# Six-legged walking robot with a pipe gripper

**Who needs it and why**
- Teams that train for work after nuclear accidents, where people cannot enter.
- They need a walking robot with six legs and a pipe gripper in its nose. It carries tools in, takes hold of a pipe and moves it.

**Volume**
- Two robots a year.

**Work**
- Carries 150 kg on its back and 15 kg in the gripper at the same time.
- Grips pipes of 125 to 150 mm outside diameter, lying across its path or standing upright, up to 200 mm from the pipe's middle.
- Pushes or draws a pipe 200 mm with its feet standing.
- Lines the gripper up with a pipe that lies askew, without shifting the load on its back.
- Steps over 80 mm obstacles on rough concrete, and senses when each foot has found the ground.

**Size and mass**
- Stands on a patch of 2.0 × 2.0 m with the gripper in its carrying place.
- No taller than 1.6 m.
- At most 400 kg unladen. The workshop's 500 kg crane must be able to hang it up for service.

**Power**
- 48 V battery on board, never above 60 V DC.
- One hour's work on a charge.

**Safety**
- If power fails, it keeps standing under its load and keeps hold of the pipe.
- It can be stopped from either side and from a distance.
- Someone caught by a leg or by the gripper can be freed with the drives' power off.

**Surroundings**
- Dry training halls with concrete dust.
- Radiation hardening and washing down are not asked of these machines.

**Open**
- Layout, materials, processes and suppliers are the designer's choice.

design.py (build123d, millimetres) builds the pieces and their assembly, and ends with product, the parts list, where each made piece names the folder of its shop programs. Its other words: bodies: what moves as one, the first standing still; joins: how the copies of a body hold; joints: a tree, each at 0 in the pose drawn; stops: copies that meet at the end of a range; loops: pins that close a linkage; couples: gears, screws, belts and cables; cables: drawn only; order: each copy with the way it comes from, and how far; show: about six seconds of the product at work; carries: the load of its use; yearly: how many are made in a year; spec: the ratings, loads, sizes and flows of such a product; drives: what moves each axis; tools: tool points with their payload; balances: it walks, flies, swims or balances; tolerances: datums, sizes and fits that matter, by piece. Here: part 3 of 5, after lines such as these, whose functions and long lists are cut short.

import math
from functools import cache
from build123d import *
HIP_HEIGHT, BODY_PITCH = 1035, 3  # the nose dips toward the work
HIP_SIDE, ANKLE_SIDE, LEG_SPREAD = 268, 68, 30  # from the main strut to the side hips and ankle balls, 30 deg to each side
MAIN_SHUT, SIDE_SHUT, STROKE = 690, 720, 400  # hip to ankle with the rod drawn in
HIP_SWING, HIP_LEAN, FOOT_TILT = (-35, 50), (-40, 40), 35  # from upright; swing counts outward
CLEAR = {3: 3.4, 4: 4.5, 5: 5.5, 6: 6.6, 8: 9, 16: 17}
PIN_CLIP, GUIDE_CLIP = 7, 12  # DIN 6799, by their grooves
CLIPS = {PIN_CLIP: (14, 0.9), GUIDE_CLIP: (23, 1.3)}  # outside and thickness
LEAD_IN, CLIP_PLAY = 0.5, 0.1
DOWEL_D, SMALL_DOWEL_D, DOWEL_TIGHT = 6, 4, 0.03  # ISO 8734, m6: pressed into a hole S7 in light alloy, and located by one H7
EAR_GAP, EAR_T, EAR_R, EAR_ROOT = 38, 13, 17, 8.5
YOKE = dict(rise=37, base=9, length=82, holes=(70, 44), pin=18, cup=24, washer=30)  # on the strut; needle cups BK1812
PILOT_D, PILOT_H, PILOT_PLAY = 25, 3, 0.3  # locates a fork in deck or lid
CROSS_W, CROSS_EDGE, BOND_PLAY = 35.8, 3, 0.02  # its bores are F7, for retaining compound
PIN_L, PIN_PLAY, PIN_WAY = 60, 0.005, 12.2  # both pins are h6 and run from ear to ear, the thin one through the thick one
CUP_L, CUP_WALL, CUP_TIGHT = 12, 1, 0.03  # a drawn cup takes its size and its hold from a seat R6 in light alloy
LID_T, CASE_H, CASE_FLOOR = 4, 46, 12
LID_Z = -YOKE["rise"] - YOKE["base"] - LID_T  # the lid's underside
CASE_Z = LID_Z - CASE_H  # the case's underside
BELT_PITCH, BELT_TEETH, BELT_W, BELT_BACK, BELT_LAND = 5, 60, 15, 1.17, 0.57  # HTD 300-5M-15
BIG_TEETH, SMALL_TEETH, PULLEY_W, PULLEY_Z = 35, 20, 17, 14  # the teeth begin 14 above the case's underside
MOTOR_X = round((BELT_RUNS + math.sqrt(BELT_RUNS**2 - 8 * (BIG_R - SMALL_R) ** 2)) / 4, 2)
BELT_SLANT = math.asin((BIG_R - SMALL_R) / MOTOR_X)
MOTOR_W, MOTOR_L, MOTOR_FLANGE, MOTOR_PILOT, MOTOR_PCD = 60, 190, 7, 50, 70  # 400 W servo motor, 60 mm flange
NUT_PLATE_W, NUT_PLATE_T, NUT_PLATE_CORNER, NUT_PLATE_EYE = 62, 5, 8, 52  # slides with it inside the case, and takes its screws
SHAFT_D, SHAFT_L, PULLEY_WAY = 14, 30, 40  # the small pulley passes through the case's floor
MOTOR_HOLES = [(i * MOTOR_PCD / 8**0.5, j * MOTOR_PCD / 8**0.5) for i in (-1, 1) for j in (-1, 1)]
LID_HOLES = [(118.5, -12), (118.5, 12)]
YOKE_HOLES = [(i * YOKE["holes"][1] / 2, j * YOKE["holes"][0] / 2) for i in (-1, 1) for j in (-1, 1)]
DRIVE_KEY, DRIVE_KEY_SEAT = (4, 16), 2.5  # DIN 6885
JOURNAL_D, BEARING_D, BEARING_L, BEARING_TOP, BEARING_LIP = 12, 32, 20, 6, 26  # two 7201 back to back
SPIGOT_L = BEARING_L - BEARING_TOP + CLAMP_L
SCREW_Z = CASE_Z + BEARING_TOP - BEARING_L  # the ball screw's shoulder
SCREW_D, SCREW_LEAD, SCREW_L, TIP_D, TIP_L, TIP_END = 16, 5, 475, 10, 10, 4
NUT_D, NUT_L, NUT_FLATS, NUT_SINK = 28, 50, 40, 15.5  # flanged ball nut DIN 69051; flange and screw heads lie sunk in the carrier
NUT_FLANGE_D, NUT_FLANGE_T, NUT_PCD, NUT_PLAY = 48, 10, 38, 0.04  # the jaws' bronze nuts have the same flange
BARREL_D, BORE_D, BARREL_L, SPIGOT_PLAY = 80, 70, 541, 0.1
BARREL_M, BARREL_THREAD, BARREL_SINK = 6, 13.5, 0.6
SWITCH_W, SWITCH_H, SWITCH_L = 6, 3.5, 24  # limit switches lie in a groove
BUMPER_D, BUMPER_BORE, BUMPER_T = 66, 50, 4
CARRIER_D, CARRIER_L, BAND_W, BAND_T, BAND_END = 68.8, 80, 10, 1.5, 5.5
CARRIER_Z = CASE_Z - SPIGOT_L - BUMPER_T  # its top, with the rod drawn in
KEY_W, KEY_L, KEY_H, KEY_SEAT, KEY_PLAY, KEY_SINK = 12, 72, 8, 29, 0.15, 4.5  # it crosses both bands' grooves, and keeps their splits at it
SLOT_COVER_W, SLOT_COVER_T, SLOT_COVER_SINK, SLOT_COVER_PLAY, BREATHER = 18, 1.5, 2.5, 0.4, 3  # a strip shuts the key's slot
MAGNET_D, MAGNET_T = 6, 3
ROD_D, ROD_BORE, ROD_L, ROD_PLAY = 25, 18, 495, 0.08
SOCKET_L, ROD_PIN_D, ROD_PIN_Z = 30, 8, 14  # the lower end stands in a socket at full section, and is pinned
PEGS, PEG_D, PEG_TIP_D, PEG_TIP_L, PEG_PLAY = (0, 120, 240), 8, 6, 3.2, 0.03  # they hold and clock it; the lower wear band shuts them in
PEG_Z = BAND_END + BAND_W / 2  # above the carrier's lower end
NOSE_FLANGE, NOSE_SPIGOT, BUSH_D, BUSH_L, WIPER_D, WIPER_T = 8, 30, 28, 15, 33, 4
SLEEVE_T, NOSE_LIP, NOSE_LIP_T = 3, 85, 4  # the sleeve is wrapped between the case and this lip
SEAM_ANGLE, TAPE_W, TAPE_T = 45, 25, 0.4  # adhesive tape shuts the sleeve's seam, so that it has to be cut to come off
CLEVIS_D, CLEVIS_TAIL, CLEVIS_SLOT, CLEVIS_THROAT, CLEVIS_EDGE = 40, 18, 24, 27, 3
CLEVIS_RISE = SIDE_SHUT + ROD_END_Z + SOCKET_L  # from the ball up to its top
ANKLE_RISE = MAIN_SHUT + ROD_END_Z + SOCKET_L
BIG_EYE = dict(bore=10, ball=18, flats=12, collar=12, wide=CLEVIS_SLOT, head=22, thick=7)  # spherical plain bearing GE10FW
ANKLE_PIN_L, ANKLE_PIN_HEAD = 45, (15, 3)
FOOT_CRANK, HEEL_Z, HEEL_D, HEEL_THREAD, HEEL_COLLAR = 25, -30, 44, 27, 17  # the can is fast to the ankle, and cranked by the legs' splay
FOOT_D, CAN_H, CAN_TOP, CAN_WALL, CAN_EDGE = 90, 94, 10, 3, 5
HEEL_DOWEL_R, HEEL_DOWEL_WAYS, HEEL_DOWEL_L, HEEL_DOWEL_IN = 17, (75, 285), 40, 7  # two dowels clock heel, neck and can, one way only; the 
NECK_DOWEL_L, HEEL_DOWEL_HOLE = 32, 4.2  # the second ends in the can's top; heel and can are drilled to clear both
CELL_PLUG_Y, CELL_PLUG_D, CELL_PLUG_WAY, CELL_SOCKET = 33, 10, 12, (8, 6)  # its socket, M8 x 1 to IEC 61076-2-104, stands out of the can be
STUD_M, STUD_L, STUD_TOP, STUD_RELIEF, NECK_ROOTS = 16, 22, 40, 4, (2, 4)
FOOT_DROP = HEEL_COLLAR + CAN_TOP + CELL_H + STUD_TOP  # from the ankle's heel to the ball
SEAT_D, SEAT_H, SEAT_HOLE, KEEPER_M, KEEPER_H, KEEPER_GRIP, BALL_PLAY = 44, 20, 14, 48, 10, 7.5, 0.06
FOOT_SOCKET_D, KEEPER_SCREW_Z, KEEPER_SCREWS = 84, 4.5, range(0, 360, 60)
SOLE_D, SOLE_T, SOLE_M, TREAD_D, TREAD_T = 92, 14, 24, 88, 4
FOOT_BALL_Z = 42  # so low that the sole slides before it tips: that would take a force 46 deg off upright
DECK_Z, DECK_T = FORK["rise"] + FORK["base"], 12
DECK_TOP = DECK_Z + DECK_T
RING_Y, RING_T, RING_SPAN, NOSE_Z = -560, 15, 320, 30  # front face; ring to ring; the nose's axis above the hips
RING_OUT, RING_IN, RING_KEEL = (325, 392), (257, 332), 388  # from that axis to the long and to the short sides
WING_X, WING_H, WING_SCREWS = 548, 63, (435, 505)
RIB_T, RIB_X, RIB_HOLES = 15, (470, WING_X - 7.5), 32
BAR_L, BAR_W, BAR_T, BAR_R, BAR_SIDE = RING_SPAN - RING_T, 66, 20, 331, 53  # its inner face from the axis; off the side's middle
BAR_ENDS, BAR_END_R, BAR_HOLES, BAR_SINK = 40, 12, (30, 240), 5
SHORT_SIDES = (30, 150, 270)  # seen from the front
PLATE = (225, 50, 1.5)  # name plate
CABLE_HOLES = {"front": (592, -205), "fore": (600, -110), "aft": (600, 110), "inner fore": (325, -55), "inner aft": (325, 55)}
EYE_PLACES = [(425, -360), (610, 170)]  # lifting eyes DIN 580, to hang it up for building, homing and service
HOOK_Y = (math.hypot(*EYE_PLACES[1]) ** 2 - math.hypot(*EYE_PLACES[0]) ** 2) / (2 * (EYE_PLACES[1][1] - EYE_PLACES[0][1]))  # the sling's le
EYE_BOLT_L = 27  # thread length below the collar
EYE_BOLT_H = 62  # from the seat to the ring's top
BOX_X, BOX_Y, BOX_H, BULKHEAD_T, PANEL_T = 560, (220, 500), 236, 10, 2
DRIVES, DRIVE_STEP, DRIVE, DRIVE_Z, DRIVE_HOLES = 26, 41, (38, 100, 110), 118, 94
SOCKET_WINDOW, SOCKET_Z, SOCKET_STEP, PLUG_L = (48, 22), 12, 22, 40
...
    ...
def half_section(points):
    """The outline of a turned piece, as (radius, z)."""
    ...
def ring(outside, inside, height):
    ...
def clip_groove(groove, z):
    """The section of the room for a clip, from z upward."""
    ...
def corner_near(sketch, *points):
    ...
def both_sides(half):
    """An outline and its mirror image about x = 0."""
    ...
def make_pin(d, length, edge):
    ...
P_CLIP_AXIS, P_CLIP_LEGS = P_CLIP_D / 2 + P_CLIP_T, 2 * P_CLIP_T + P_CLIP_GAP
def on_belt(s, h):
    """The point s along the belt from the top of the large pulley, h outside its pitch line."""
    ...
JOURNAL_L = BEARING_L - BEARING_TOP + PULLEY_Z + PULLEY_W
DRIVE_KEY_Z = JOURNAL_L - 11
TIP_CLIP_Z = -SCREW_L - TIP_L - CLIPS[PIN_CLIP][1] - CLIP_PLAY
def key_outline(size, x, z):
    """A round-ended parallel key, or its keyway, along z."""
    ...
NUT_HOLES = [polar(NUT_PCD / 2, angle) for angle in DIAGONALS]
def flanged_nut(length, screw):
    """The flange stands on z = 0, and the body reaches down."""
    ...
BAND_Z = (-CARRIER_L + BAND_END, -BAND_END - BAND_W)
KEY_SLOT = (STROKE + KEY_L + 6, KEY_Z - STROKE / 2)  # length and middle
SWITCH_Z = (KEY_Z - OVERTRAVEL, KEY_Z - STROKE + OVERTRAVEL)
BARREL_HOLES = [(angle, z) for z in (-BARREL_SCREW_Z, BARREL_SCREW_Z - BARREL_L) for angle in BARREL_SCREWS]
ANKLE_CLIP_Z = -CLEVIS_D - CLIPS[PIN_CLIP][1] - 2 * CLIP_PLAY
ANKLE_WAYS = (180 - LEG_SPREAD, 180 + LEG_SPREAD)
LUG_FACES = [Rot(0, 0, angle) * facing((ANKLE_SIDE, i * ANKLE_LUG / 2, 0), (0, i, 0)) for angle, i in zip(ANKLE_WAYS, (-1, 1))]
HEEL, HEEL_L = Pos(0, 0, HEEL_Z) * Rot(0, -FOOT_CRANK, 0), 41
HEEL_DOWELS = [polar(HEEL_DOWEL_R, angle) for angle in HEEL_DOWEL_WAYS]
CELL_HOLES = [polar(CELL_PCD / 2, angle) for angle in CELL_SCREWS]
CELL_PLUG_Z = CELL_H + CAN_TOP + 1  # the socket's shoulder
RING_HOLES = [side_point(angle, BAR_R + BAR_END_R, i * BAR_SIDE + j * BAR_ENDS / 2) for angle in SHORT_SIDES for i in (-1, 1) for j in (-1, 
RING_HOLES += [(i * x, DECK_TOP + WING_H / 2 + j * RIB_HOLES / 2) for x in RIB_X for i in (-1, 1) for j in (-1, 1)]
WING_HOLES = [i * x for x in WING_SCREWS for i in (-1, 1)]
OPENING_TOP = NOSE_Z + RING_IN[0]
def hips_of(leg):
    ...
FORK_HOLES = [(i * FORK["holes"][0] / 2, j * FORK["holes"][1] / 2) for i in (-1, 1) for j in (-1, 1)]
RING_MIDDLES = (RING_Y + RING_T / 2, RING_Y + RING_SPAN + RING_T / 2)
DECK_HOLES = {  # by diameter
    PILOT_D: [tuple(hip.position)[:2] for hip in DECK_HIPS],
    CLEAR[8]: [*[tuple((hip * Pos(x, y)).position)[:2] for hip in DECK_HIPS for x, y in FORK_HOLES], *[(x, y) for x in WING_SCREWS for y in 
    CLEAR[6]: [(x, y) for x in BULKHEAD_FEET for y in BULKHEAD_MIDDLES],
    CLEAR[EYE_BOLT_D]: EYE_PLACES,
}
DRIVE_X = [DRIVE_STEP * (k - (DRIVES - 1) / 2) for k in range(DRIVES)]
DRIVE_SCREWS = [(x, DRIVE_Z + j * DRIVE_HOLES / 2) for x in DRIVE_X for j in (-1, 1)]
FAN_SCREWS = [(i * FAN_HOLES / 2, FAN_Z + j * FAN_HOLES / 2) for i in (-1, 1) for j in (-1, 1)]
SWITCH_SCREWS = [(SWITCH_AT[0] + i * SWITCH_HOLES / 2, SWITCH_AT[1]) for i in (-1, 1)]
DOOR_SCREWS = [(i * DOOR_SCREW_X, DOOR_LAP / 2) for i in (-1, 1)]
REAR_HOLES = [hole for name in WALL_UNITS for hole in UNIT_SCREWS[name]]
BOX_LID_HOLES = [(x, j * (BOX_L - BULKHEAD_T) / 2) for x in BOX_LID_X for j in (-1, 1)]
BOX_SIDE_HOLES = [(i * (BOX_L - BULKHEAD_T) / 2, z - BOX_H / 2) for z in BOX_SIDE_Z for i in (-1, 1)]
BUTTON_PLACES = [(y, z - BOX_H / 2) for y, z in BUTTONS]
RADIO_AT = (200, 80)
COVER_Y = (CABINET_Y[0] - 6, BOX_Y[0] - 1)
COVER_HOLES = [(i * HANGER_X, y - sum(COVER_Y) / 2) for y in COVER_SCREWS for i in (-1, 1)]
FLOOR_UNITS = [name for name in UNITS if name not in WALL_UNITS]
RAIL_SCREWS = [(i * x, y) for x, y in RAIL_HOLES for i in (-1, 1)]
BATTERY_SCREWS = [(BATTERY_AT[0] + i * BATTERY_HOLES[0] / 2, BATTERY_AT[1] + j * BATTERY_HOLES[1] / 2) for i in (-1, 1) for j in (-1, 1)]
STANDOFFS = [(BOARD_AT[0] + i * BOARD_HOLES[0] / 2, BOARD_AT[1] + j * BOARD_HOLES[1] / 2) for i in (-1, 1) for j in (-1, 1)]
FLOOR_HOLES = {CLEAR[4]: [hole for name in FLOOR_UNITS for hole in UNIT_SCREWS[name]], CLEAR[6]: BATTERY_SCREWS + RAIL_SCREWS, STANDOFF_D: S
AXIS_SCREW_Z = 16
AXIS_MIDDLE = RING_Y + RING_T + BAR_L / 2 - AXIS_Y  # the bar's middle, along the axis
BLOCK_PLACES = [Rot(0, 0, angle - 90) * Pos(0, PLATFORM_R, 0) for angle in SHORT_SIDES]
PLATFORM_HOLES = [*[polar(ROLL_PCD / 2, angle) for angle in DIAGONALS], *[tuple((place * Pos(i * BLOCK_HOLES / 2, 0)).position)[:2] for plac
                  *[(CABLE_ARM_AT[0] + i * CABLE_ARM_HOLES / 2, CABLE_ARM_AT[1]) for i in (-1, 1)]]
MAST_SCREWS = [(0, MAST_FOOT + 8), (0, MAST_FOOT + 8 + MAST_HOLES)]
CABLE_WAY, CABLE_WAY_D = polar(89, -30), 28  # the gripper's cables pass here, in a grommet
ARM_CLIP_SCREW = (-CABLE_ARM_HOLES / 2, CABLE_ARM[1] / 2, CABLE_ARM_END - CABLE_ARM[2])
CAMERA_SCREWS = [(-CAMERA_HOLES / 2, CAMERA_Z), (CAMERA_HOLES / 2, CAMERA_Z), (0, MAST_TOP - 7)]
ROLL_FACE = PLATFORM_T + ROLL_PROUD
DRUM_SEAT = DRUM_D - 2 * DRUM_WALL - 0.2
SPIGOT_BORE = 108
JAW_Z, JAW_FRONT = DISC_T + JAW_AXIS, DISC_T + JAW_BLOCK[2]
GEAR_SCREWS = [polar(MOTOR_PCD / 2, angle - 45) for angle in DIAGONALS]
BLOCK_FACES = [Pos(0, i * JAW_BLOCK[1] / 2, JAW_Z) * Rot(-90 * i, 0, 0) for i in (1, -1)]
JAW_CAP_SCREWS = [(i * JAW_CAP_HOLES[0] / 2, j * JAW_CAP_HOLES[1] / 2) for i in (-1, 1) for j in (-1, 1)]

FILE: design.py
def make_jaw_frame():
    """Closes the drum; it carries the gear motor, houses the bevel pair, and holds the two guide rods."""
    with BuildPart() as frame:
        Cylinder(DRUM_D / 2, DISC_T, align=UP)
        with BuildSketch():
            Circle(DRUM_SEAT / 2)
            Circle(SPIGOT_BORE / 2, mode=Mode.SUBTRACT)
        extrude(amount=-DRUM_SPIGOT)
        with BuildSketch():
            RectangleRounded(*JAW_BLOCK[:2], 5)
        extrude(amount=JAW_FRONT)
        with Locations(FLIP):
            seat(MOTOR_PILOT, PILOT_H + 0.5)
            bore(PINION_WAY, JAW_Z)
            with Locations(*GEAR_SCREWS):
                tapped(5, 12)
        with Locations(*BLOCK_FACES):
            seat(GEAR_ROOM, JAW_BLOCK[1] / 2)
            with GridLocations(2 * GUIDE_X, 0, 2, 1):
                seat(GUIDE_D, JAW_BLOCK[1] / 2)
            with Locations(*JAW_CAP_SCREWS):
                tapped(5, 12)
        with Locations((0, 0, JAW_FRONT)):
            with GridLocations(2 * GUIDE_X, 0, 2, 1):
                bore(6, JAW_FRONT - JAW_Z)
        with Locations(*[radial(DRUM_SEAT / 2 + 0.1, angle, -DRUM_SCREW_Z) for angle in DIAGONALS]):
            bore(4, 12)
    return frame.part


JAW_BEARING_Z = WHEEL_BACK + JAW_SHIM[1]  # a bearing's inner face, from the screw's middle
JAW_CAP_SPIGOT = JAW_BLOCK[1] / 2 - JAW_BEARING_Z


def make_bearing_cap():
    """Its flange stands on z = 0; the spigot below it centres the bearing in the jaw frame."""
    with BuildPart() as cap:
        with BuildSketch():
            RectangleRounded(*JAW_CAP[:2], 5)
        extrude(amount=JAW_CAP[2])
        Cylinder((GEAR_ROOM - JAW_CAP_PLAY) / 2, JAW_CAP_SPIGOT, align=DOWN)
        chamfer(cap.edges().sort_by(Axis.Z)[0], LEAD_IN)
        with Locations(Pos(0, 0, -JAW_CAP_SPIGOT) * FLIP):
            seat(*JAW_BEARING[1:])
            bore(JAW_CAP_LIP, JAW_BEARING[2] + 0.5)
        Hole(JAW_CAP_EYE / 2)
        with Locations(*[(x, y, JAW_CAP[2]) for x, y in JAW_CAP_SCREWS]):
            sunk(5, JAW_CAP[2])
    return cap.part


def make_jaw_bearing(outer):
    """One of its rings; the balls are drawn as part of the inner one"""
    inside, outside, width = JAW_BEARING
    face, meet = (outside if outer else inside) / 2, inside / 2 + 3.7 + 0.04 * outer
    row = [(meet, 0), (meet, 1.5), (meet + 2.8, 3.5), (meet + 2.8, width - 3.5), (meet, width - 1.5), (meet, width)]
    with BuildPart() as bearing:
        revolve(half_section([(face, 0), *row, (face, width)][::-1 if outer else 1]), Axis.Z)
    return bearing.part


def make_jaw_motor():
    """Flange on z = 0; gearhead, motor, brake and encoder follow downward."""
    with BuildPart() as motor:
        with BuildSketch():
            RectangleRounded(MOTOR_W, MOTOR_W, 3, rotation=45)
        extrude(amount=-MOTOR_FLANGE)
        Cylinder(GEAR_D / 2, GEAR_L, align=DOWN)
        Cylinder(MOTOR_PILOT / 2 - 0.02, PILOT_H, align=UP)
        with Locations(*GEAR_SCREWS):
            bore(CLEAR[5], MOTOR_FLANGE)
        with Locations((0, 0, PILOT_H)):
            bore(GEAR_SHAFT_D + 0.06, 25)
    return motor.part


def make_jaw_motor_shaft():
    with BuildPart() as shaft:
        with Locations((0, 0, GEAR_SHAFT_L)):
            Cylinder(GEAR_SHAFT_D / 2 - 0.005, GEAR_SHAFT_L + 21.9, align=DOWN)
        chamfer(shaft.edges().sort_by(Axis.Z)[-1], LEAD_IN)
        with Locations(radial(GEAR_SHAFT_D / 2, 90, PINION_PIN_Z)):
            bore(PINION_PIN_D, GEAR_SHAFT_D)
    return shaft.part


def on_cone(teeth, height, along=0):
    """A bevel gear's (radius, z), so many modules over its pitch cone and that far along its teeth. The cone's apex is the origin."""
    cone, distance = math.atan2(teeth, sum(BEVEL_TEETH) - teeth), math.hypot(*BEVEL_TEETH) / 2
    module = BEVEL_M - along / distance
    return module * (distance * math.sin(cone) + height * math.cos(cone)), module * (height * math.sin(cone) - distance * math.cos(cone))


def tooth_gap(teeth, along):
    """The gap between two involute teeth, square to the pitch cone."""
    r, z = on_cone(teeth, 0, along)
    module, pitch, pressure = 2 * r / teeth, r * math.hypot(r, z) / -z, math.radians(PRESSURE_ANGLE)
    base, flank = pitch * math.cos(pressure), []
    for radius in (max(base, pitch - module), pitch, pitch + 1.1 * module):
        roll = math.acos(base / radius)
        half = module * (math.pi + BACKLASH / BEVEL_M) / 4 / pitch + math.tan(roll) - roll - math.tan(pressure) + pressure
        flank.append((radius * math.sin(half), radius * math.cos(half) - pitch))
    with BuildSketch(Plane((r, 0, z), (0, 1, 0), (r, 0, z))) as gap:
        with BuildLine():
            Polyline((0, -1.25 * module), (0.8 * flank[0][0], -1.25 * module), flank[0])
            ThreePointArc(*flank)
            Line(flank[2], (0, 2 * module))
            mirror(about=Plane.YZ)
        make_face()
    return gap.sketch


def bevel_gear(teeth, back, front):
    """back, front: its section from the bore out to the teeth, and from them in again."""
    with BuildPart() as gap:
        loft([tooth_gap(teeth, -2), tooth_gap(teeth, BEVEL_FACE + 2)])
    with BuildPart() as gear:
        revolve(half_section([*back, on_cone(teeth, 1), on_cone(teeth, 1, BEVEL_FACE), *front]), Axis.Z)
        with PolarLocations(0, teeth):
            add(gap.part, mode=Mode.SUBTRACT)
    return gear.part


def make_bevel_pinion():
    teeth, r = BEVEL_TEETH[0], GEAR_SHAFT_D / 2 + 0.005
    heel, toe = (on_cone(teeth, -1.5, along) for along in (0, BEVEL_FACE))
    with BuildPart() as pinion:
        add(bevel_gear(teeth, [(r, -PINION_BACK), (PINION_HUB / 2, -PINION_BACK), (PINION_HUB / 2, heel[1])], [toe, (r, toe[1])]))
        with Locations(radial(PINION_HUB / 2, 90, PINION_PIN_Z - JAW_Z)):
            bore(PINION_PIN_D, PINION_HUB)
    return pinion.part


def make_bevel_wheel():
    teeth, r, hub, nose = BEVEL_TEETH[1], JAW_BEARING[0] / 2 + 0.01, WHEEL_HUB / 2, WHEEL_L - WHEEL_BACK
    heel, toe = on_cone(teeth, -2.5), on_cone(teeth, -1.5, BEVEL_FACE)
    with BuildPart() as wheel:
        add(bevel_gear(teeth, [(r, -WHEEL_BACK), (hub, -WHEEL_BACK), (hub, heel[1]), heel], [toe, (hub, toe[1]), (hub, nose), (r, nose)]))
        with Locations((r - 0.2, 0, nose)):
            Box(JAW_KEY[0], JAW_KEY[0] + 0.02, WHEEL_L, align=DOWN, mode=Mode.SUBTRACT)
    return wheel.part


JAW_KEY_AT = (JAW_BEARING[0] / 2 - JAW_KEY_SEAT, WHEEL_BACK - WHEEL_L / 2)


def make_lead_screw():
    """Its middle is the origin; journal, collar and keyway lie between the two threads."""
    journal = JAW_BLOCK[1] + 2 * JAW_CAP[2] - 1
    with BuildPart() as screw:
        for d, length, edge in ((LEAD_D, LEAD_L, 1), (JAW_BEARING[0], journal, 0.4)):
            with Locations((0, 0, -length / 2)):
                add(make_pin(d, length, edge))
        with Locations((0, 0, -WHEEL_BACK)):
            Cylinder(LEAD_COLLAR / 2, 2 * WHEEL_BACK - WHEEL_L, align=UP)
        extrude(key_outline(JAW_KEY, *JAW_KEY_AT), JAW_KEY[0], mode=Mode.SUBTRACT)
        with BuildSketch(Plane.XY.offset(-LEAD_L / 2), Plane.XY.offset(LEAD_L / 2 - LEAD_KEY)):
            RegularPolygon(LEAD_KEY / 2, 6, major_radius=False)
        extrude(amount=LEAD_KEY, mode=Mode.SUBTRACT)
    return screw.part


def make_jaw_nut():
    return flanged_nut(CARRIAGE[2] + NUT_FLANGE_T, LEAD_D)

BUSH_TOP = GUIDE_BUSH_L - CARRIAGE[2] / 2  # from a carriage's middle
GROOVE_Z, GROOVE_W = GUIDE_L / 2 - JAW_OPEN - BUSH_TOP, CLIPS[GUIDE_CLIP][1] + CLIP_PLAY  # a clip's inner face, from the rod's end


def make_guide_rod():
    with BuildPart() as rod:
        Cylinder(GUIDE_D / 2 - 0.015, GUIDE_L, align=UP)
        chamfer(rod.edges().filter_by(GeomType.CIRCLE), 1)
        for z in (GROOVE_Z - GROOVE_W, GUIDE_L - GROOVE_Z):
            revolve(clip_groove(GUIDE_CLIP, z), Axis.Z, mode=Mode.SUBTRACT)
    return rod.part


def make_guide_bush():
    return ring(GUIDE_BUSH_D + GUIDE_BUSH_OVER, GUIDE_D + 0.05, GUIDE_BUSH_L)


CARRIAGE_THREADS, CARRIAGE_DOWELS = ([facing((i * CARRIAGE[0] / 2, y, z), (i, 0, 0)) for i in (-1, 1) for y, z in holes] for holes in (CLAW_SCREWS, CLAW_DOWELS))
CLAW_DOWEL_IN = CLAW_DOWEL_L - CLAW_T


def make_carriage():
    with BuildPart() as carriage:
        Box(*CARRIAGE)
        with Locations((0, 0, CARRIAGE[2] / 2)):
            seat(NUT_D, CARRIAGE[2])
            with GridLocations(2 * GUIDE_X, 0, 2, 1):
                seat(GUIDE_BUSH_D, CARRIAGE[2])
            with Locations(*NUT_HOLES):
                tapped(5, 12)
        with Locations(*CARRIAGE_THREADS):
            tapped(6, 15)
        with Locations(*CARRIAGE_DOWELS):
            bore(DOWEL_D - DOWEL_TIGHT, CLAW_DOWEL_IN + 3)
    return carriage.part


def on_flank(side, distance):
    """A point on the rear (-1) or front (+1) flank of a claw's hollow, that far from where the two would meet."""
    along, down = polar(distance, VEE_SLOPE)
    return VEE_AT[0] + side * along, VEE_AT[1] - down


FLANK = (VEE_CROWN * math.tan(math.radians(VEE_SLOPE)), VEE_HALF / math.cos(math.radians(VEE_SLOPE)))  # where it begins and ends


def make_claw():
    """x points forward from the screw, y away from the pipe."""
    back, half, ((x, y), r, angle) = -CARRIAGE[1] / 2, CARRIAGE[2] / 2, CLAW_OUT
    root, tip = (x - math.sqrt(r**2 - (half - y) ** 2), half), (x + polar(r, 90 - angle)[0], y + polar(r, 90 - angle)[1])
    rear = [root, (back, half), (back, -half), (CLAW_HEEL, -half), on_flank(-1, FLANK[1])]
    front = [on_flank(1, FLANK[1]), tip]
    with BuildPart() as claw:
        with BuildSketch() as side:
            with BuildLine():
                Polyline(*rear, on_flank(-1, FLANK[0]))
                RadiusArc(on_flank(-1, FLANK[0]), on_flank(1, FLANK[0]), VEE_CROWN)
                Polyline(on_flank(1, FLANK[0]), *front)
                ThreePointArc(tip, (x, y + r), root)
            make_face()
            fillet(corner_near(side, *rear, *front), CLAW_TIP)
            for d, centres in ((CLEAR[6], CLAW_SCREWS), (DOWEL_D, CLAW_DOWELS)):
                with Locations(*centres):
                    Circle(d / 2, mode=Mode.SUBTRACT)
        extrude(amount=CLAW_T)
    return claw.part


def make_claw_pad():
    with BuildPart() as pad:
        Box(PAD_L, CLAW_T, PAD_T, align=UP)
    return pad.part


# ================================================================ layout
BODY = Pos(0, 0, HIP_HEIGHT) * Rot(BODY_PITCH, 0, 0)
PLACES, BODIES = {}, {"frame": []}
JOINS, JOINTS, STOPS, LOOPS, COUPLES, DRIVEN, CABLES, ORDER = [], [], [], [], [], [], [], []
SCREWS = {
    "Fork screw": ("ISO4762", 8, 25), "Yoke screw": ("ISO4762", 6, 25), "Lid screw": ("ISO4762", 4, 12), "Motor screw": ("ISO4762", 5, 20),
    "Barrel screw": ("ISO10642", BARREL_M, 16), "Key screw": ("ISO4762", 4, 12), "Pulley screw": ("ISO4026", 4, 5), "Nut screw": ("ISO4762", 5, 20),
    "Ring screw": ("ISO10642", 6, 30), "Wing screw": ("ISO4762", 8, 30), "Bulkhead screw": ("ISO4762", 6, 25), "Panel screw": ("ISO7380", 4, 10),
    "Drive screw": ("ISO7380", 4, 16), "Fan screw": ("ISO7380", 4, 35), "Hanger screw": ("ISO4762", 6, 12), "Board screw": ("ISO4762", 3, 6),
    "Axis screw": ("ISO4762", 5, 20), "Lug screw": ("ISO4762", 5, 16), "Ball bolt": ("ISO4762", BALL_BOLT, 45), "Platform screw": ("ISO10642", 5, 20),
    "Sensor screw": ("ISO4762", 6, 20), "Flange screw": ("ISO4762", 5, 16), "Gear screw": ("ISO4762", 5, 16), "Drum screw": ("ISO10642", 4, 12),
    "Guide screw": ("ISO4026", 6, 20), "Claw screw": ("ISO4762", 6, 25), "Keeper screw": ("ISO4026", 5, 20), "Door screw": ("ISO4762", 6, 16),
    "Heel bolt": ("ISO4762", STUD_M, 50), "Cell screw": ("ISO4762", 6, 20), "Cap screw": ("ISO10642", 5, 16), "Clip screw": ("ISO7380", 5, 12),
}


def at(place, *point):
    return (place * Pos(*point)).position


def way(place, *vector):
    return at(place, *vector) - place.position


def put(piece, body, place):
    """Adds a copy to a body, and gives its name."""
    PLACES.setdefault(piece, []).append(place)
    BODIES.setdefault(body, []).append(f"{piece}-{len(PLACES[piece])}")
    return BODIES[body][-1]


def bring(copies, place, *vector):
    """A step of the assembly: the copies come from that far away, in the directions of the place."""
    move = way(place, *vector)
    return {"put": [copies] if isinstance(copies, str) else copies, "from": move.normalized(), "travel": round(move.length, 1)}


def screws(piece, body, places, spare=15):
    """The steps that drive screws in; those that point one way go in together."""
    steps = {}
    for place in places:
        step = bring([], place, 0, 0, SCREWS[piece][2] + spare)
        steps.setdefault(tuple(round(v, 3) + 0 for v in step["from"]), step)["put"].append(put(piece, body, place))
    return list(steps.values())


def joint(name, kind, on, moves, point, axis, **more):
    JOINTS.append({"name": name, "type": kind, "on": on, "moves": moves, "at": point, "axis": axis, **more})


def join(how, host, *copies):
    JOINS.extend([copy, host, how] for copy in copies)


def aimed(hip, end):
    """A strut's frame: it swings about the hip's y, and leans about its own x."""
    up = (hip.position - end).normalized()
    return Location(Plane(hip.position, way(hip, 0, 1, 0).cross(up), up))


def leg_pose(leg, foot):
    """Frame and length of the main strut and the two side struts, for a place of the foot's ball."""
    hips, offset = hips_of(BODY * leg), at(HEEL, 0, 0, -FOOT_DROP)
    x, _, z = (hips[0].inverse() * Pos(foot)).position
    inward, rise = polar(offset.X, math.degrees(math.atan2(z, x) + math.acos(offset.X / math.hypot(x, z))))
    end = foot - way(hips[0], inward, 0, rise)  # the point of the main strut's axis beside the ball
    main, length = aimed(hips[0], end), (hips[0].position - end).length + offset.Z
    balls = [at(main, *polar(ANKLE_SIDE, angle), -length) for angle in ANKLE_WAYS]
    return [(main, length), *[(aimed(hip, ball), (hip.position - ball).length) for hip, ball in zip(hips[1:], balls)]]


STRUT_NAMES = ("main", "side A", "side B")
STRUT_FORCE, STRUT_PEAK, STRUT_SPEED = 2400, 7000, 140  # 1.27 N m at 3000 rpm, belt 1.75 : 1, lead 5, 86 %


def add_hip(name, hip, strut):
    """The cross between the yoke and the hip's fork, and the fork. Gives the steps."""
    barrel, body = f"{name} barrel", f"{name} cross"
    cross = Location(Plane(hip.position, way(strut, 1, 0, 0), way(strut, 1, 0, 0).cross(way(hip, 0, 1, 0))))
    ends = [cross * radial(0, angle, 0) for angle in (0, 180, 90, 270)]
    block = put("Cross", body, cross)
    washers = [put(piece, body, end * Pos(0, 0, CROSS_W / 2)) for piece, end in zip(("Thrust washer", "Thrust washer", "Fork washer", "Fork washer"), ends)]
    pins = [put("Cross pin", body, cross * Rot(0, 90, 0) * Pos(0, 0, -PIN_L / 2)), put("Hip pin", body, ends[2] * Pos(0, 0, -PIN_L / 2))]
    seats = [end * Pos(0, 0, (EAR_GAP + EAR_T - CUP_L) / 2) for end in ends]
    cups = [*[put("Needle cup", barrel, place) for place in seats[:2]], *[put("Fork cup", "frame", place) for place in seats[2:]]]
    hanger = put("Hip fork", "frame", hip)
    join("glue", block, *pins, *washers)  # retaining compound; the closed cups shut the pins in as well
    join("press", f"Yoke-{len(PLACES['Yoke'])}", *cups[:2])
    join("press", hanger, *cups[2:])
    up = way(strut, 0, 0, 1)
    swing, lean = math.degrees(math.atan2(up.dot(way(hip, 1, 0, 0)), up.dot(way(hip, 0, 0, 1)))), -math.degrees(math.asin(up.dot(way(hip, 0, 1, 0))))
    joint(f"{name} swing", "hinge", "frame", body, hip.position, way(hip, 0, 1, 0), range=[end - swing for end in HIP_SWING])
    joint(f"{name} lean", "hinge", body, barrel, hip.position, way(strut, 1, 0, 0), range=[end - lean for end in HIP_LEAN])
    return [bring(block, strut, 0, 0, 60), bring(washers[:2], strut, 0, 0, 60), bring(pins[0], ends[0], 0, 0, 90),
            *[bring(cup, end, 0, 0, 30) for cup, end in zip(cups[:2], ends)], *[bring(copy, end, 0, 0, 20) for copy, end in zip(washers[2:], ends[2:])], bring(hanger, hip, 0, 0, 60),
            bring(pins[1], ends[2], 0, 0, 90), *[bring(cup, end, 0, 0, 30) for cup, end in zip(cups[2:], ends[2:])]]


def add_strut(name, hip, strut, length, shut, rod_end):
    """One electric cylinder with its hip. Gives the steps that build it."""
    barrel, rod, spindle, rotor = (f"{name} {part}" for part in ("barrel", "rod", "screw", "rotor"))
    out = length - shut
    case, nose = strut * Pos(0, 0, CASE_Z), strut * Pos(0, 0, CASE_Z - BARREL_L)
    carrier, motor = strut * Pos(0, 0, CARRIER_Z - out), case * Pos(MOTOR_X, 0, 0)
    tooth = on_belt((round(MOTOR_X / BELT_PITCH) + 2.5) * BELT_PITCH, 0)  # both pulleys stand in mesh with the belt
    screw = strut * Pos(0, 0, SCREW_Z) * Rot(0, 0, 90 - math.degrees(BELT_SLANT) - 8.5 * 360 / BIG_TEETH)
    shaft = motor * Rot(0, 0, math.degrees(math.atan2(tooth[1], tooth[0] - MOTOR_X)))

    housing, outer, inner = put("Belt case", barrel, case), put("Outer rings", barrel, screw), put("Inner rings", spindle, screw)
    lead, nut, tip = put("Ball screw", spindle, screw), put("Ball nut", rod, carrier * Pos(0, 0, -NUT_SINK)), put("Tip bush", spindle, screw * Pos(0, 0, -SCREW_L - TIP_L))
    key, big = put("Drive key", spindle, screw * Pos(JOURNAL_D / 2 - DRIVE_KEY_SEAT, 0, DRIVE_KEY_Z)), put("Screw pulley", spindle, screw * Pos(0, 0, JOURNAL_L - PULLEY_W))
    bumpers = [put("Bumper", barrel, place) for place in (case * Pos(0, 0, -SPIGOT_L - BUMPER_T), nose * Pos(0, 0, NOSE_SPIGOT))]
    piston, tube, cap = put("Carrier", rod, carrier), put("Barrel", barrel, case), put("Nose cap", barrel, nose)
    magnet = put("Magnet", rod, carrier * radial(CARRIER_D / 2 - MAGNET_T - 0.5, 0, -CARRIER_L / 2))
    bushes = [put("Rod bush", barrel, nose * Pos(0, 0, z)) for z in (WIPER_T - NOSE_FLANGE + 1, NOSE_SPIGOT - BUSH_L - 1)]
    bands = [put("Wear band", rod, carrier * Pos(0, 0, z + 0.1)) for z in BAND_Z]
    wiper = put("Wiper", barrel, nose * Pos(0, 0, -NOSE_FLANGE))
    switches = [put("Limit switch", barrel, case * Pos(BARREL_D / 2 - SWITCH_H, 0, z)) for z in SWITCH_Z]
    cover = put("Slot cover", barrel, case * Pos(SLOT_COVER_SINK - BARREL_D / 2, 0, KEY_SLOT[1]) * Rot(0, -90, 0))
    sleeve = put("Sleeve", barrel, case)  # drawn closed; it is wrapped on, edge to edge
    tape = put("Seam tape", barrel, case * Rot(0, 0, SEAM_ANGLE - math.degrees(TAPE_W / (BARREL_D + 2 * SLEEVE_T))))
    shank, seats = put("Rod", rod, rod_end), [carrier * radial(ROD_D / 2, angle, PEG_Z - CARRIER_L) for angle in PEGS]
    pegs = [put("Rod peg", rod, place) for place in seats]
    stator, axle, small = put("Leg motor", barrel, motor), put("Leg motor shaft", rotor, shaft), put("Motor pulley", rotor, shaft * Pos(0, 0, PULLEY_Z))
    belt = put("Belt", barrel, case * Pos(0, 0, PULLEY_Z + 1))
    guide = carrier * Pos(-KEY_SEAT, 0, -CARRIER_L / 2) * Rot(0, -90, 0)
    join("press", cap, *bushes, wiper)
    join("glue", housing, bumpers[0])
    join("glue", cap, bumpers[1])
    join("glue", piston, magnet, shank, *pegs)  # retaining compound takes up the play
    join("glue", sleeve, tape)
    join("glue", tube, cover, *switches)
    join("snap", piston, *bands)  # sprung into their grooves

    down = way(strut, 0, 0, -1)
    joint(name, "slide", barrel, rod, nose.position, down, range=[-out, STROKE - out])
    joint(spindle, "hinge", barrel, spindle, screw.position, -down)
    joint(rotor, "hinge", barrel, rotor, motor.position, -down)
    STOPS.extend({"joint": name, "at": end, "between": [piston, bumper]} for end, bumper in zip((-out, STROKE - out), bumpers))
    COUPLES.append({"follows": spindle, "drive": name, "ratio": 360 / SCREW_LEAD, "between": [lead, nut], "unit": True})
    COUPLES.append({"follows": rotor, "drive": spindle, "between": [small, big], "belt": belt})
    DRIVEN.append({"joint": name, "by": [stator, axle], "rated": STRUT_FORCE, "peak": STRUT_PEAK, "speed": STRUT_SPEED, "brake": True})

    return [
        {"put": [housing]},
        bring([outer, inner], strut, 0, 0, -40),
        bring(put("Bearing clamp", barrel, case * Pos(0, 0, -SPIGOT_L)), strut, 0, 0, -20),
        bring(bumpers[0], strut, 0, 0, -20),
        {"group": f"{name} piston", "steps": [
            {"put": [lead, nut]},
            bring(tip, strut, 0, 0, -20),
            bring(put("Pin clip", spindle, screw * Pos(0, 0, TIP_CLIP_Z)), screw, -15, 0, 0),
            bring(piston, strut, 0, 0, out - STROKE - 90),
            *screws("Nut screw", rod, [carrier * Pos(x, y, NUT_FLANGE_T - NUT_SINK) for x, y in NUT_HOLES]),
            bring(magnet, strut, 20, 0, 0),
            bring(shank, strut, 0, 0, out - STROKE - 40),
            *[bring(peg, place, 0, 0, 30) for peg, place in zip(pegs, seats)],
            {"put": bands, "in_place": "wound"},
        ]},
        bring(f"@{name} piston", strut, 0, 0, -70),
        {"put": [key], "path": [way(screw, 4, 0, 0), way(screw, 0, 0, 45)]},
        bring(big, strut, 0, 0, 50),
        bring(put("Lock nut", spindle, screw * Pos(0, 0, JOURNAL_L)), strut, 0, 0, 25),
        bring(tube, strut, 0, 0, -length),
        bring(put("Guide key", rod, guide), guide, 0, 0, 25),
        *screws("Key screw", rod, [guide * Pos(0, 0, KEY_H - KEY_SINK)]),
        {"group": f"{name} nose", "steps": [{"put": [cap]}, bring(bushes[0], strut, 0, 0, -30), bring(bushes[1], strut, 0, 0, 30), bring(wiper, strut, 0, 0, -15), bring(bumpers[1], strut, 0, 0, 15)]},
        bring(f"@{name} nose", strut, 0, 0, -out - 80),
        *screws("Barrel screw", barrel, [case * radial(BARREL_D / 2 - BARREL_SINK, angle, z) for angle, z in BARREL_HOLES]),
        bring(cover, strut, -15, 0, 0),
        bring(switches, strut, 15, 0, 0),
        {"put": [sleeve], "in_place": "wound"},
        bring(tape, strut, *polar(15, SEAM_ANGLE), 0),
        bring(put("Nut plate", barrel, motor * Pos(0, 0, CASE_FLOOR - NUT_PLATE_T)), strut, 0, 0, CASE_H),
        {"group": f"{name} motor", "steps": [{"put": [stator, axle]}, bring(small, strut, 0, 0, 40), *screws("Pulley screw", rotor, [shaft * radial(SHAFT_D / 2 + 5, 90, PULLEY_Z - 5.5)])]},
        {"put": [f"@{name} motor"], "path": [way(strut, 0, 0, -40), way(strut, 80, 0, 0)]},
        {"put": [belt], "in_place": "wound"},  # drawn taut; it is laid on with the motor slid inward, which is then drawn out with 240 N on a spring gauge and screwed fast
        *screws("Motor screw", barrel, [motor * Pos(x, y, -MOTOR_FLANGE) * FLIP for x, y in MOTOR_HOLES], MOTOR_L),
        bring(put("Case lid", barrel, strut * Pos(0, 0, LID_Z)), strut, 0, 0, 20),
        bring(put("Yoke", barrel, strut * FLIP * Rot(0, 0, 90)), strut, 0, 0, 20),
        *screws("Yoke screw", barrel, [strut * Pos(x, y, -YOKE["rise"]) for x, y in YOKE_HOLES], 60),
        *screws("Lid screw", barrel, [strut * Pos(x, y, LID_Z + LID_T) for x, y in LID_HOLES]),
        *add_hip(name, hip, strut),
    ]


def free_tilt(across, rise):
    """How far an upright foot can tip in one plane, if its stud leans so."""
    middle, half = math.atan2(across, rise), math.acos(math.cos(math.radians(FOOT_TILT)) / math.hypot(across, rise))
    return [round(math.degrees(middle + i * half)) for i in (-1, 1)]


def add_foot(name, heel, foot):
    """One bolt draws can and neck up to the heel; the load cell, with stud and sole on it, is lifted onto the long dowel and screwed from above."""
    body, main = f"{name} foot", f"{name} main rod"
    ball, stud, can = Pos(foot) * Rot(0, 0, math.degrees(math.atan2(foot.Y, foot.X))), heel * Pos(0, 0, -FOOT_DROP), heel * Pos(0, 0, -HEEL_COLLAR)
    cell = stud * Pos(0, 0, STUD_TOP)
    sole, tread = put("Sole", body, ball * Pos(0, 0, TREAD_T - FOOT_BALL_Z)), put("Tread", body, ball * Pos(0, 0, -FOOT_BALL_Z))
    join("glue", sole, tread)
    up = way(stud, 0, 0, 1)
    joint(body, "ball", main, body, foot, (0, 0, 1), range={"tilt": free_tilt(up.X, up.Z), "lean": free_tilt(up.Y, up.Z), "turn": [-180, 180]},
          after={f"{name} {part}": -30 for part in STRUT_NAMES})  # off the floor
    upright = {"at": foot, "axis": Vector(0, 0, 1).cross(up).normalized(), "angle": up.get_angle(Vector(0, 0, 1))}
    neck = put("Foot neck", main, heel)
    dowels = [put(piece, main, heel * Pos(x, y, HEEL_DOWEL_IN - length)) for piece, length, (x, y) in zip(("Heel dowel", "Neck dowel"), (HEEL_DOWEL_L, NECK_DOWEL_L), HEEL_DOWELS)]
    join("press", neck, *dowels)
    steps = [{"put": [put("Foot stud", main, stud)]}, {**bring(put("Ball keeper", body, ball), stud, 0, 0, 80), "turn": upright},
             bring(put("Ball seat", body, ball), ball, 0, 0, -30), bring(put("Foot socket", body, ball), ball, 0, 0, -45),
             *screws("Keeper screw", body, [ball * radial(KEEPER_M / 2 + SCREWS["Keeper screw"][2], angle, KEEPER_SCREW_Z) for angle in KEEPER_SCREWS]),
             bring(sole, ball, 0, 0, -25), bring(tread, ball, 0, 0, -15), bring(put("Foot sensor", main, cell), stud, 0, 0, 30)]
    return [{"group": f"{name} neck", "steps": [{"put": [neck]}, bring(dowels, heel, 0, 0, -30)]}, bring(f"@{name} neck", heel, 0, 0, -20),
            bring(put("Foot can", main, can), heel, 0, 0, -25), *screws("Heel bolt", main, [can * Pos(0, 0, -CAN_TOP) * FLIP], CAN_H),
            {"group": body, "steps": steps}, bring(f"@{body}", heel, 0, 0, -CAN_H - 15),
            *[{"put": [put("Cell screw", main, can * Pos(x, y))], "path": [way(heel, 0, 0, 22), way(heel, 3 * x, 3 * y, 0)]} for x, y in CELL_HOLES],
            {"put": [put("Foot plug", main, cell * Pos(0, CELL_PLUG_Y, CELL_PLUG_Z))], "path": [way(heel, 0, 0, 12), way(heel, 0, 80, 0)]}]


def pin_rod(body, socket, rod, end):
    """The step that drives the spring pin through a socket and its rod."""
    pin = put("Rod pin", body, end * Pos(0, CLEVIS_D / 2, ROD_PIN_Z) * Rot(-90, 0, 0))  # its slot lies in the line of the load
    join("press", pin, socket, rod)
    return bring(pin, end, 0, CLEVIS_D + 5, 0)


def add_leg(name, leg, foot):
    """Built in a jig, then lifted under the deck. A side strut's rod is pegged in a third of a turn from the main one's, which brings its fork in line with its lug."""
    pose, hips, main = leg_pose(leg, foot), hips_of(BODY * leg), f"{name} main rod"
    ankle = pose[0][0] * Pos(0, 0, -pose[0][1])
    block = put("Ankle", main, ankle)
    bench, jig = [{"put": [block]}], []
    for part, hip, (strut, length), angle, face in zip(STRUT_NAMES, hips, pose, (None, *ANKLE_WAYS), (None, *LUG_FACES)):
        own, rod = f"{name} {part}", f"Rod-{len(PLACES.get('Rod', [])) + 1}"
        if angle:
            hand, eye = math.copysign(1, 180 - angle), ankle * Rot(0, 0, angle) * Pos(ANKLE_SIDE, 0, 0)
            clevis = strut * Pos(0, 0, -length) * Rot(0, 0, angle - 180)
            head, end = clevis * Pos(0, hand * CLEVIS_D / 2, 0) * Rot(-90 * hand, 0, 0) * Rot(0, 0, -90 * hand), clevis * Pos(0, 0, CLEVIS_RISE - SOCKET_L) * Rot(0, 0, -90 * hand)
            steps = add_strut(own, hip, strut, length, SIDE_SHUT, end)
            socket = put("Rod fork", f"{own} rod", clevis)
            steps += [bring(socket, strut, 0, 0, -SOCKET_L - 10), pin_rod(f"{own} rod", socket, rod, end)]
            bearing = [put("Ankle ring", main, eye), put("Ankle ball", f"{own} rod", clevis)]
            circlip = put("Circlip", main, eye * Rot(90 * hand, 0, 0) * Pos(0, 0, BIG_EYE["thick"] / 2) * Rot(0, 0, 90))
            join("press", block, bearing[0])
            join("snap", block, circlip)
            bench += [bring(bearing, ankle * face, 0, 0, 30), bring(circlip, ankle * face, 0, 0, 20)]
            pins = [bring(put("Ankle pin", f"{own} rod", head), head, 0, 0, ANKLE_PIN_L + 5), bring(put("Pin clip", f"{own} rod", head * Pos(0, 0, ANKLE_CLIP_Z)), head, -30, 0, 0)]
            LOOPS.append({"between": [f"{own} rod", main], "type": "ball", "at": clevis.position, "axis": way(head, 0, 0, 1)})
        else:
            end = ankle * Pos(0, 0, ANKLE_RISE - SOCKET_L)
            steps = add_strut(own, hip, strut, length, MAIN_SHUT, end)
            pins = [pin_rod(main, block, rod, end)]
        jig += [{"group": own, "steps": steps}, bring(f"@{own}", strut, 0, 0, 90), *pins]
    ORDER.extend([{"group": f"{name} leg", "steps": bench + jig}, {"put": [f"@{name} leg"], "path": [way(hips[0], 0, 0, -2 * PILOT_H), way(pose[0][0], 0, 0, -1100)]},
                  *screws("Fork screw", "frame", [hip * Pos(x, y, DECK_TOP) for hip in hips for x, y in FORK_HOLES]),
                  *add_foot(name, ankle * HEEL, foot)])


UPRIGHT = Rot(90, 0, 0)  # a plate drawn in x and y stands with its top face forward
ABOUT = Rot(0, 0, 180)
NOSE = BODY * Pos(0, 0, NOSE_Z)
BAR_PLACES = [(NOSE * Rot(0, 270 - angle, 0) * Pos(i * BAR_SIDE, 0, -BAR_R), i) for angle in SHORT_SIDES for i in (-1, 1)]
FRONT_WALL, REAR_WALL = BODY * Pos(0, BOX_Y[0] + BULKHEAD_T, DECK_TOP) * UPRIGHT, BODY * Pos(0, BOX_Y[1], DECK_TOP) * UPRIGHT
MAIN_SWITCH = REAR_WALL * Pos(*SWITCH_AT) * FLIP
PLATFORM = NOSE * Pos(0, PLATFORM_Y + PLATFORM_T, 0) * UPRIGHT
FLOOR = BODY * Pos(0, 0, CABINET_Z + CABINET_T)
ARM_CLIP = PLATFORM * Pos(*CABLE_ARM_AT) * Pos(*ARM_CLIP_SCREW) * Rot(-90, 0, 0) * ABOUT * Pos(-P_CLIP_X, 0, 0)
COVER_CLIP = BODY * Pos(*COVER_CLIP_AT, DECK_TOP + PANEL_T)
BOX_LID = BODY * Pos(0, sum(BOX_Y) / 2, DECK_TOP + BOX_H)
BOX_SIDES = [BODY * Pos(x, sum(BOX_Y) / 2, DECK_TOP + BOX_H / 2) * Rot(0, 0, 90) * UPRIGHT for x in (-BOX_X - PANEL_T, BOX_X)]
BUTTON_SEATS = [side * Pos(x, y, 0) * turn for side, turn in zip(BOX_SIDES, (FLIP, Pos(0, 0, PANEL_T))) for x, y in BUTTON_PLACES]
UNIT_PLACES = {name: (REAR_WALL * Pos(0, 0, BULKHEAD_T) if name in WALL_UNITS else FLOOR) * Pos(*place) for name, (_, place, _) in UNITS.items()}


def add_frame():
    rings = [BODY * Pos(0, RING_Y + RING_T, 0) * UPRIGHT, BODY * Pos(0, RING_Y + RING_SPAN, 0) * ABOUT * UPRIGHT]
    between = RING_Y + RING_T + BAR_L / 2
    front, rear = (put("Ring", "frame", place) for place in rings)
    bars = [put("Axis bar", "frame", place * Pos(0, between, 0)) for place, _ in BAR_PLACES]
    ribs = [put("Wing rib", "frame", BODY * Pos(i * x + RIB_T / 2, between, DECK_TOP + WING_H / 2) * Rot(0, 90, 0)) for x in RIB_X for i in (-1, 1)]
    plate = put("Name plate", "frame", rings[0] * Pos(0, NOSE_Z + RING_OUT[0] - PLATE[1] / 2 - 3, RING_T))
    camera = BODY * Pos(0, RING_MIDDLES[0], OPENING_TOP)
    eyes = [BODY * Pos(x, y, DECK_TOP) * Rot(0, 0, math.degrees(math.atan2(y - HOOK_Y, x))) for x, y in both_sides(EYE_PLACES)]  # each ring lies in the plane of its sling leg
    join("glue", front, plate)
    ORDER.extend([
        {"put": [rear]}, bring(bars + ribs, BODY, 0, -40, 0), bring(front, BODY, 0, -40, 0),
        *screws("Ring screw", "frame", [place * Pos(x, y, RING_T) for place in rings for x, y in RING_HOLES]), bring(plate, BODY, 0, -20, 0),
        {"put": [put("Stereo camera", "frame", camera)], "path": [way(BODY, 0, 0, -12), way(BODY, 0, -80, 0)]},
        *screws("Lid screw", "frame", [camera * Pos(i * STEREO_HOLES / 2, 0, -STEREO_FLOOR) * FLIP for i in (-1, 1)]),
        bring(put("Deck", "frame", BODY * Pos(0, 0, DECK_TOP) * Rot(0, 180, 0)), BODY, -320, 0, 0), bring(put("Deck", "frame", BODY * Pos(0, 0, DECK_Z)), BODY, 320, 0, 0),
        bring([put("Deck grommet", "frame", BODY * Pos(i * x, y, DECK_Z)) for x, y in CABLE_HOLES.values() for i in (-1, 1)], BODY, 0, 0, 25),
        *screws("Wing screw", "frame", [BODY * Pos(x, y, DECK_Z) * FLIP for x in WING_HOLES for y in RING_MIDDLES]),
        bring([put("Lifting eye", "frame", eye) for eye in eyes], BODY, 0, 0, EYE_BOLT_L + 10),
        bring([put("Eye nut", "frame", eye * Pos(0, 0, -DECK_T) * FLIP) for eye in eyes], BODY, 0, 0, -EYE_BOLT_L),
        bring([put("Front bulkhead", "frame", FRONT_WALL), put("Rear bulkhead", "frame", REAR_WALL)], BODY, 0, 0, 40),
        *screws("Bulkhead screw", "frame", [BODY * Pos(i * x, y, DECK_Z) * FLIP for x, y in DECK_HOLES[CLEAR[6]] for i in (-1, 1)]),
    ])

def add_cabinet():
    """Fitted out on the bench, then lifted up under the decks."""
    trough = put("Cabinet", "frame", BODY)
    end = put("Cabinet end", "frame", BODY * Pos(0, CABINET_Y[0], CABINET_Z) * UPRIGHT)
    standoffs = [put("Standoff", "frame", FLOOR * Pos(x, y, -CABINET_T)) for x, y in STANDOFFS]
    board = FLOOR * Pos(*BOARD_AT, STANDOFF_H - CABINET_T)
    join("weld", trough, end)  # TIG, along the outside corners
    join("press", trough, *standoffs)
    steps = [
        {"put": [trough]}, bring(end, BODY, 0, -20, 0), bring(standoffs, BODY, 0, 0, -25),
        bring(put("Brake board", "frame", board), BODY, 0, 0, 300),
        *screws("Board screw", "frame", [FLOOR * Pos(x, y, STANDOFF_H - CABINET_T + BOARD[2]) for x, y in STANDOFFS]),
        bring([put("Battery rail", "frame", place) for place in (FLOOR, FLOOR * Pos(0, 0, RAIL_T) * Rot(0, 180, 0))], BODY, 0, 0, 300),
        *screws("Hanger screw", "frame", [BODY * Pos(x, y, CABINET_Z) * FLIP for x, y in RAIL_SCREWS]),
        bring([put(name, "frame", UNIT_PLACES[name]) for name in FLOOR_UNITS], BODY, 0, 0, 300),
        *screws("Panel screw", "frame", [BODY * Pos(x, y, CABINET_Z) * FLIP for x, y in FLOOR_HOLES[CLEAR[4]]]),
    ]
    ORDER.extend([{"group": "cabinet", "steps": steps}, bring("@cabinet", BODY, 0, 0, -320),
                  *screws("Hanger screw", "frame", [BODY * Pos(i * HANGER_X, y, DECK_Z - CABINET_T) * FLIP for y in CABINET_SCREWS for i in (-1, 1)]),
                  {"put": [put("Battery", "frame", FLOOR * Pos(*BATTERY_AT))], "path": [way(BODY, 0, BATTERY_DRAW - 1, 0), way(BODY, 0, 0, RAIL_T + 2), way(BODY, 0, BATTERY[1], 0)]},
                  *screws("Hanger screw", "frame", [BODY * Pos(x, y, CABINET_Z) * FLIP for x, y in BATTERY_SCREWS[::2]]),
                  bring(put("Battery door", "frame", BODY), BODY, 0, DOOR_FOOT + 10, 0),
                  *screws("Door screw", "frame", [BODY * Pos(x, y, CABINET_Z - CABINET_T) * FLIP for x, y in BATTERY_SCREWS[1::2]]),
                  *screws("Panel screw", "frame", [REAR_WALL * Pos(x, y, -CABINET_T) * FLIP for x, y in DOOR_SCREWS])])


def add_drive_box():
    cover = BODY * Pos(0, sum(COVER_Y) / 2, DECK_TOP)
    switch = [put("Main switch", "frame", MAIN_SWITCH), put("Switch knob", "main switch", MAIN_SWITCH)]
    joint("main switch", "hinge", "frame", "main switch", MAIN_SWITCH.position, way(MAIN_SWITCH, 0, 0, 1), range=[0, 90], holds_by=switch)
    ORDER.extend([
        bring(switch, MAIN_SWITCH, 0, 0, 70),
        *screws("Panel screw", "frame", [REAR_WALL * Pos(x, y, -SWITCH_FLANGE[2]) * FLIP for x, y in SWITCH_SCREWS]),
        bring(put("Fan", "frame", REAR_WALL * Pos(0, FAN_Z, BULKHEAD_T)), BODY, 0, 0, 200),
        *screws("Fan screw", "frame", [REAR_WALL * Pos(x, y, BULKHEAD_T + FAN_T) for x, y in FAN_SCREWS]),
        bring([put(name, "frame", UNIT_PLACES[name]) for name in WALL_UNITS], BODY, 0, 0, 200),
        *screws("Drive screw", "frame", [REAR_WALL * Pos(x, y, 0) * FLIP for x, y in REAR_HOLES]),
        {"put": [put("Servo drive", "frame", FRONT_WALL * Pos(x, DRIVE_Z, 0)) for x in DRIVE_X], "path": [way(BODY, 0, PLUG_L + 5, 0), way(BODY, 0, 0, 200)]},
        *screws("Drive screw", "frame", [FRONT_WALL * Pos(x, y, BULKHEAD_T) for x, y in DRIVE_SCREWS]),
        {"group": "cabinet cover", "steps": [
            {"put": [put("Cabinet cover", "frame", cover)]}, bring(put("Cable clip", "frame", COVER_CLIP), BODY, 0, 0, 20),
            *screws("Clip screw", "frame", [COVER_CLIP * Pos(P_CLIP_X, 0, P_CLIP_LEGS)]), bring(put("Clip nut", "frame", COVER_CLIP * Pos(P_CLIP_X, 0, -PANEL_T) * FLIP), BODY, 0, 0, -20),
        ]},
        {"put": ["@cabinet cover"], "path": [way(BODY, 0, -10, EYE_BOLT_H + 15), way(BODY, 2 * BOX_X, 0, 0)]},  # from the side, over a lifting eye and under the drives' plugs
        *screws("Panel screw", "frame", [cover * Pos(x, y, PANEL_T) for x, y in COVER_HOLES], 30),
        bring(put("Grommet", "frame", BODY * Pos(*GROMMET_AT, DECK_TOP)), BODY, 0, 0, 15),
    ])
    for k, side in enumerate(BOX_SIDES):
        out = Pos(0, 0, PANEL_T) if k else FLIP
        ORDER.extend([bring(put("Box side", "frame", side), side * out, 0, 0, 20), *screws("Panel screw", "frame", [side * Pos(x, y, 0) * out for x, y in BOX_SIDE_HOLES])])
    for piece, place in zip(sum(PANEL_DEVICES, ()), BUTTON_SEATS):
        copies = [put(piece, "frame", place)]
        if piece == "Stop button":
            name = f"stop {len(PLACES[piece])}"
            copies.append(put("Stop head", name, place))
            joint(name, "slide", "frame", name, place.position, way(place, 0, 0, -1), range=[0, STOP_TRAVEL], holds_by=copies)
        if piece == "Release selector":
            name = f"release selector {len(PLACES[piece])}"
            copies.append(put("Selector knob", name, place))
            joint(name, "hinge", "frame", name, place.position, way(place, 0, 0, -1), range=[0, 360 - 360 / SELECTOR_WAYS], holds_by=copies)
        ORDER.extend([bring(copies, place, 0, 0, 60), bring(put("Panel nut", "frame", place * Pos(0, 0, -PANEL_T) * FLIP), place, 0, 0, -50)])
        if piece == "Charging socket":
            ORDER.append(bring(put("Charge cap", "frame", place * Pos(0, 0, CHARGE_SOCKET[1])), place, 0, 0, 25))
    radio = BOX_LID * Pos(*RADIO_AT, PANEL_T)
    lid = [{"put": [put("Box lid", "frame", BOX_LID)]}, bring(put("Radio", "frame", radio), BODY, 0, 0, 30), bring(put("Panel nut", "frame", radio * Pos(0, 0, -PANEL_T) * FLIP), BODY, 0, 0, -30)]
    ORDER.extend([{"group": "box lid", "steps": lid}, bring("@box lid", BODY, 0, 0, 50), *screws("Panel screw", "frame", [BOX_LID * Pos(x, y, PANEL_T) for x, y in BOX_LID_HOLES])])
    pendant = put("Stop pendant", "frame", BODY * Pos(*PENDANT_AT, DECK_TOP))
    join("rests", "Deck-1", pendant)
    ORDER.append(bring(pendant, BODY, 0, 0, 30))


def add_nose_axes():
    """Six sliders; each pushes the platform by a rod with a ball at both ends."""
    ball_z, front_y = AXIS_TABLE + LUG_RISE, PLATFORM_Y + PLATFORM_T + BLOCK_BALL
    rise = BAR_R - ball_z - PLATFORM_R
    slider_y = front_y + math.sqrt(LINK**2 - rise**2)
    ahead = slider_y - AXIS_Y - AXIS_BLOCKS[0] - SLIDER_L / 2
    bolts = []
    for k, (bar, hand) in enumerate(BAR_PLACES, 1):
        name, slider, link = f"nose {k}", f"nose slider {k}", f"nose rod {k}"
        axis, table = bar * Pos(0, AXIS_Y, 0), bar * Pos(0, slider_y, 0)
        lug = table * Pos(0, 0, AXIS_TABLE) * Rot(0, 0, 180 * (hand > 0))
        rear, front, out = at(table, 0, 0, ball_z), at(bar, 0, front_y, ball_z + rise), way(bar, hand, 0, 0)
        eyes = [Location(Plane(a, out.cross(a - b), a - b)) for a, b in ((rear, front), (front, rear))]
        unit = [put("Linear axis", "frame", axis), put("Axis motor", "frame", axis * Pos(0, AXIS_L, AXIS_SCREW_Z) * Rot(-90, 0, 0)), put("Slider", slider, table)]
        ends = [[put("Link end", link, eye), put("Link ball", body, eye)] for eye, body in zip(eyes, (slider, "platform"))]
        rod = put("Link rod", link, eyes[0] * FLIP * Pos(0, 0, SWIVEL_H - LINK_IN))
        heads = [facing(point + out * SWIVEL_SPAN / 2, out) for point in (rear, front)]
        ORDER.extend([
            {"put": unit, "path": [way(bar, 0, 0, 40), way(bar, 0, -520, 0)]},
            *screws("Axis screw", "frame", [axis * Pos(i * BAR_HOLES[0] / 2, AXIS_MIDDLE + j * BAR_HOLES[1] / 2, BAR_SINK - BAR_T) * FLIP for i in (-1, 1) for j in (-1, 1)]),
            bring(put("Slider lug", slider, lug), bar, 0, 0, 30),
            *screws("Lug screw", slider, [lug * Pos(0, j * LUG_HOLES / 2, LUG_BASE) for j in (-1, 1)]),
        ])
        spacers = [bring(put("Ball spacer", body, head * seat), head * seat, 0, 0, -15) for body, head in zip((slider, "platform"), heads) for seat in (Pos(0, 0, -SWIVEL_SPAN), FLIP)]
        nuts = [bring(put("Jam nut", link, eye * Pos(0, 0, -SWIVEL_H - JAM_NUT[2])), eye, 0, 0, 25) for eye in eyes]
        rod_steps = [{"put": [rod]}, *nuts, *[bring(end, eye, 0, 0, 25) for end, eye in zip(ends, eyes)], *spacers]
        bolts.append(([{"group": link, "steps": rod_steps}, bring(f"@{link}", bar, hand * 30, 0, 0), *screws("Ball bolt", slider, heads[:1])], screws("Ball bolt", "platform", heads[1:])))
        joint(name, "slide", "frame", slider, table.position, way(bar, 0, -1, 0), range=[ahead - AXIS_STROKE, ahead])
        joint(link, "ball", slider, link, rear, (front - rear).normalized(), range={"tilt": [-EYE_TILT, EYE_TILT], "lean": [-EYE_TILT, EYE_TILT], "turn": [-EYE_TILT, EYE_TILT]})
        STOPS.extend({"joint": name, "at": end, "between": [unit[2], unit[0]]} for end in (ahead - AXIS_STROKE, ahead))
        if k == 1:
            joint("platform", "ball", link, "platform", front, (front - rear).normalized(), range={"tilt": [-EYE_TILT, EYE_TILT], "lean": [-EYE_TILT, EYE_TILT], "turn": [-EYE_TILT, EYE_TILT]})
        else:
            LOOPS.append({"between": [link, "platform"], "type": "ball", "at": front, "axis": out})
        DRIVEN.append({"joint": name, "by": [unit[0], unit[2]], "rated": 510, "peak": 1500, "speed": 250, "brake": True})  # 0.48 N m at 3000 rpm, lead 5, 85 %
    ORDER.extend(step for early, _ in bolts for step in early)
    ORDER.extend([{"group": "platform", "steps": add_platform()}, bring("@platform", BODY, 0, -200, 0), *[step for _, late in bolts for step in late]])


def add_platform():
    body, mast = "platform", PLATFORM * Pos(0, 0, -MAST_T)
    drive = [put("Roll drive", body, PLATFORM), put("Roll output", "gripper", PLATFORM)]
    joint("roll", "hinge", body, "gripper", PLATFORM.position, way(PLATFORM, 0, 0, 1), range=[-ROLL_RANGE, ROLL_RANGE])
    DRIVEN.append({"joint": "roll", "by": drive, "rated": 40, "peak": 82, "speed": 90, "brake": True})
    return [
        {"put": [put("Platform", body, PLATFORM)]}, bring(put("Platform grommet", body, PLATFORM * Pos(*CABLE_WAY)), PLATFORM, 0, 0, 25),
        bring([put("Ball block", body, PLATFORM * place) for place in BLOCK_PLACES], PLATFORM, 0, 0, -20), bring(drive, PLATFORM, 0, 0, -40),
        bring(put("Cable arm", body, PLATFORM * Pos(*CABLE_ARM_AT)), PLATFORM, 0, 0, -20),
        *screws("Platform screw", body, [PLATFORM * Pos(x, y, PLATFORM_T) for x, y in PLATFORM_HOLES]),
        bring(put("Cable clip", body, ARM_CLIP), ARM_CLIP, 0, 0, 20), *screws("Clip screw", body, [ARM_CLIP * Pos(P_CLIP_X, 0, P_CLIP_LEGS)]),
        bring(put("Camera mast", body, mast), PLATFORM, 0, 0, -20),
        bring([put("Depth camera", body, PLATFORM * Pos(0, CAMERA_Z, 0)), put("Work lamp", body, PLATFORM * Pos(*CAMERA_SCREWS[2]))], PLATFORM, 0, 0, 30),
        *screws("Panel screw", body, [mast * Pos(x, y, 0) * FLIP for x, y in MAST_SCREWS + CAMERA_SCREWS]),
    ]


SENSOR = PLATFORM * Pos(0, 0, ROLL_FACE)
FLANGE = SENSOR * Pos(0, 0, SENSOR_T - FLANGE_RECESS)
DRUM = FLANGE * Pos(0, 0, FLANGE_T)
JAW_FRAME = DRUM * Pos(0, 0, DRUM_L)
JAWS = JAW_FRAME * Pos(0, 0, JAW_Z) * Rot(-90, 0, 0) * ABOUT  # z up along the screw, y forward
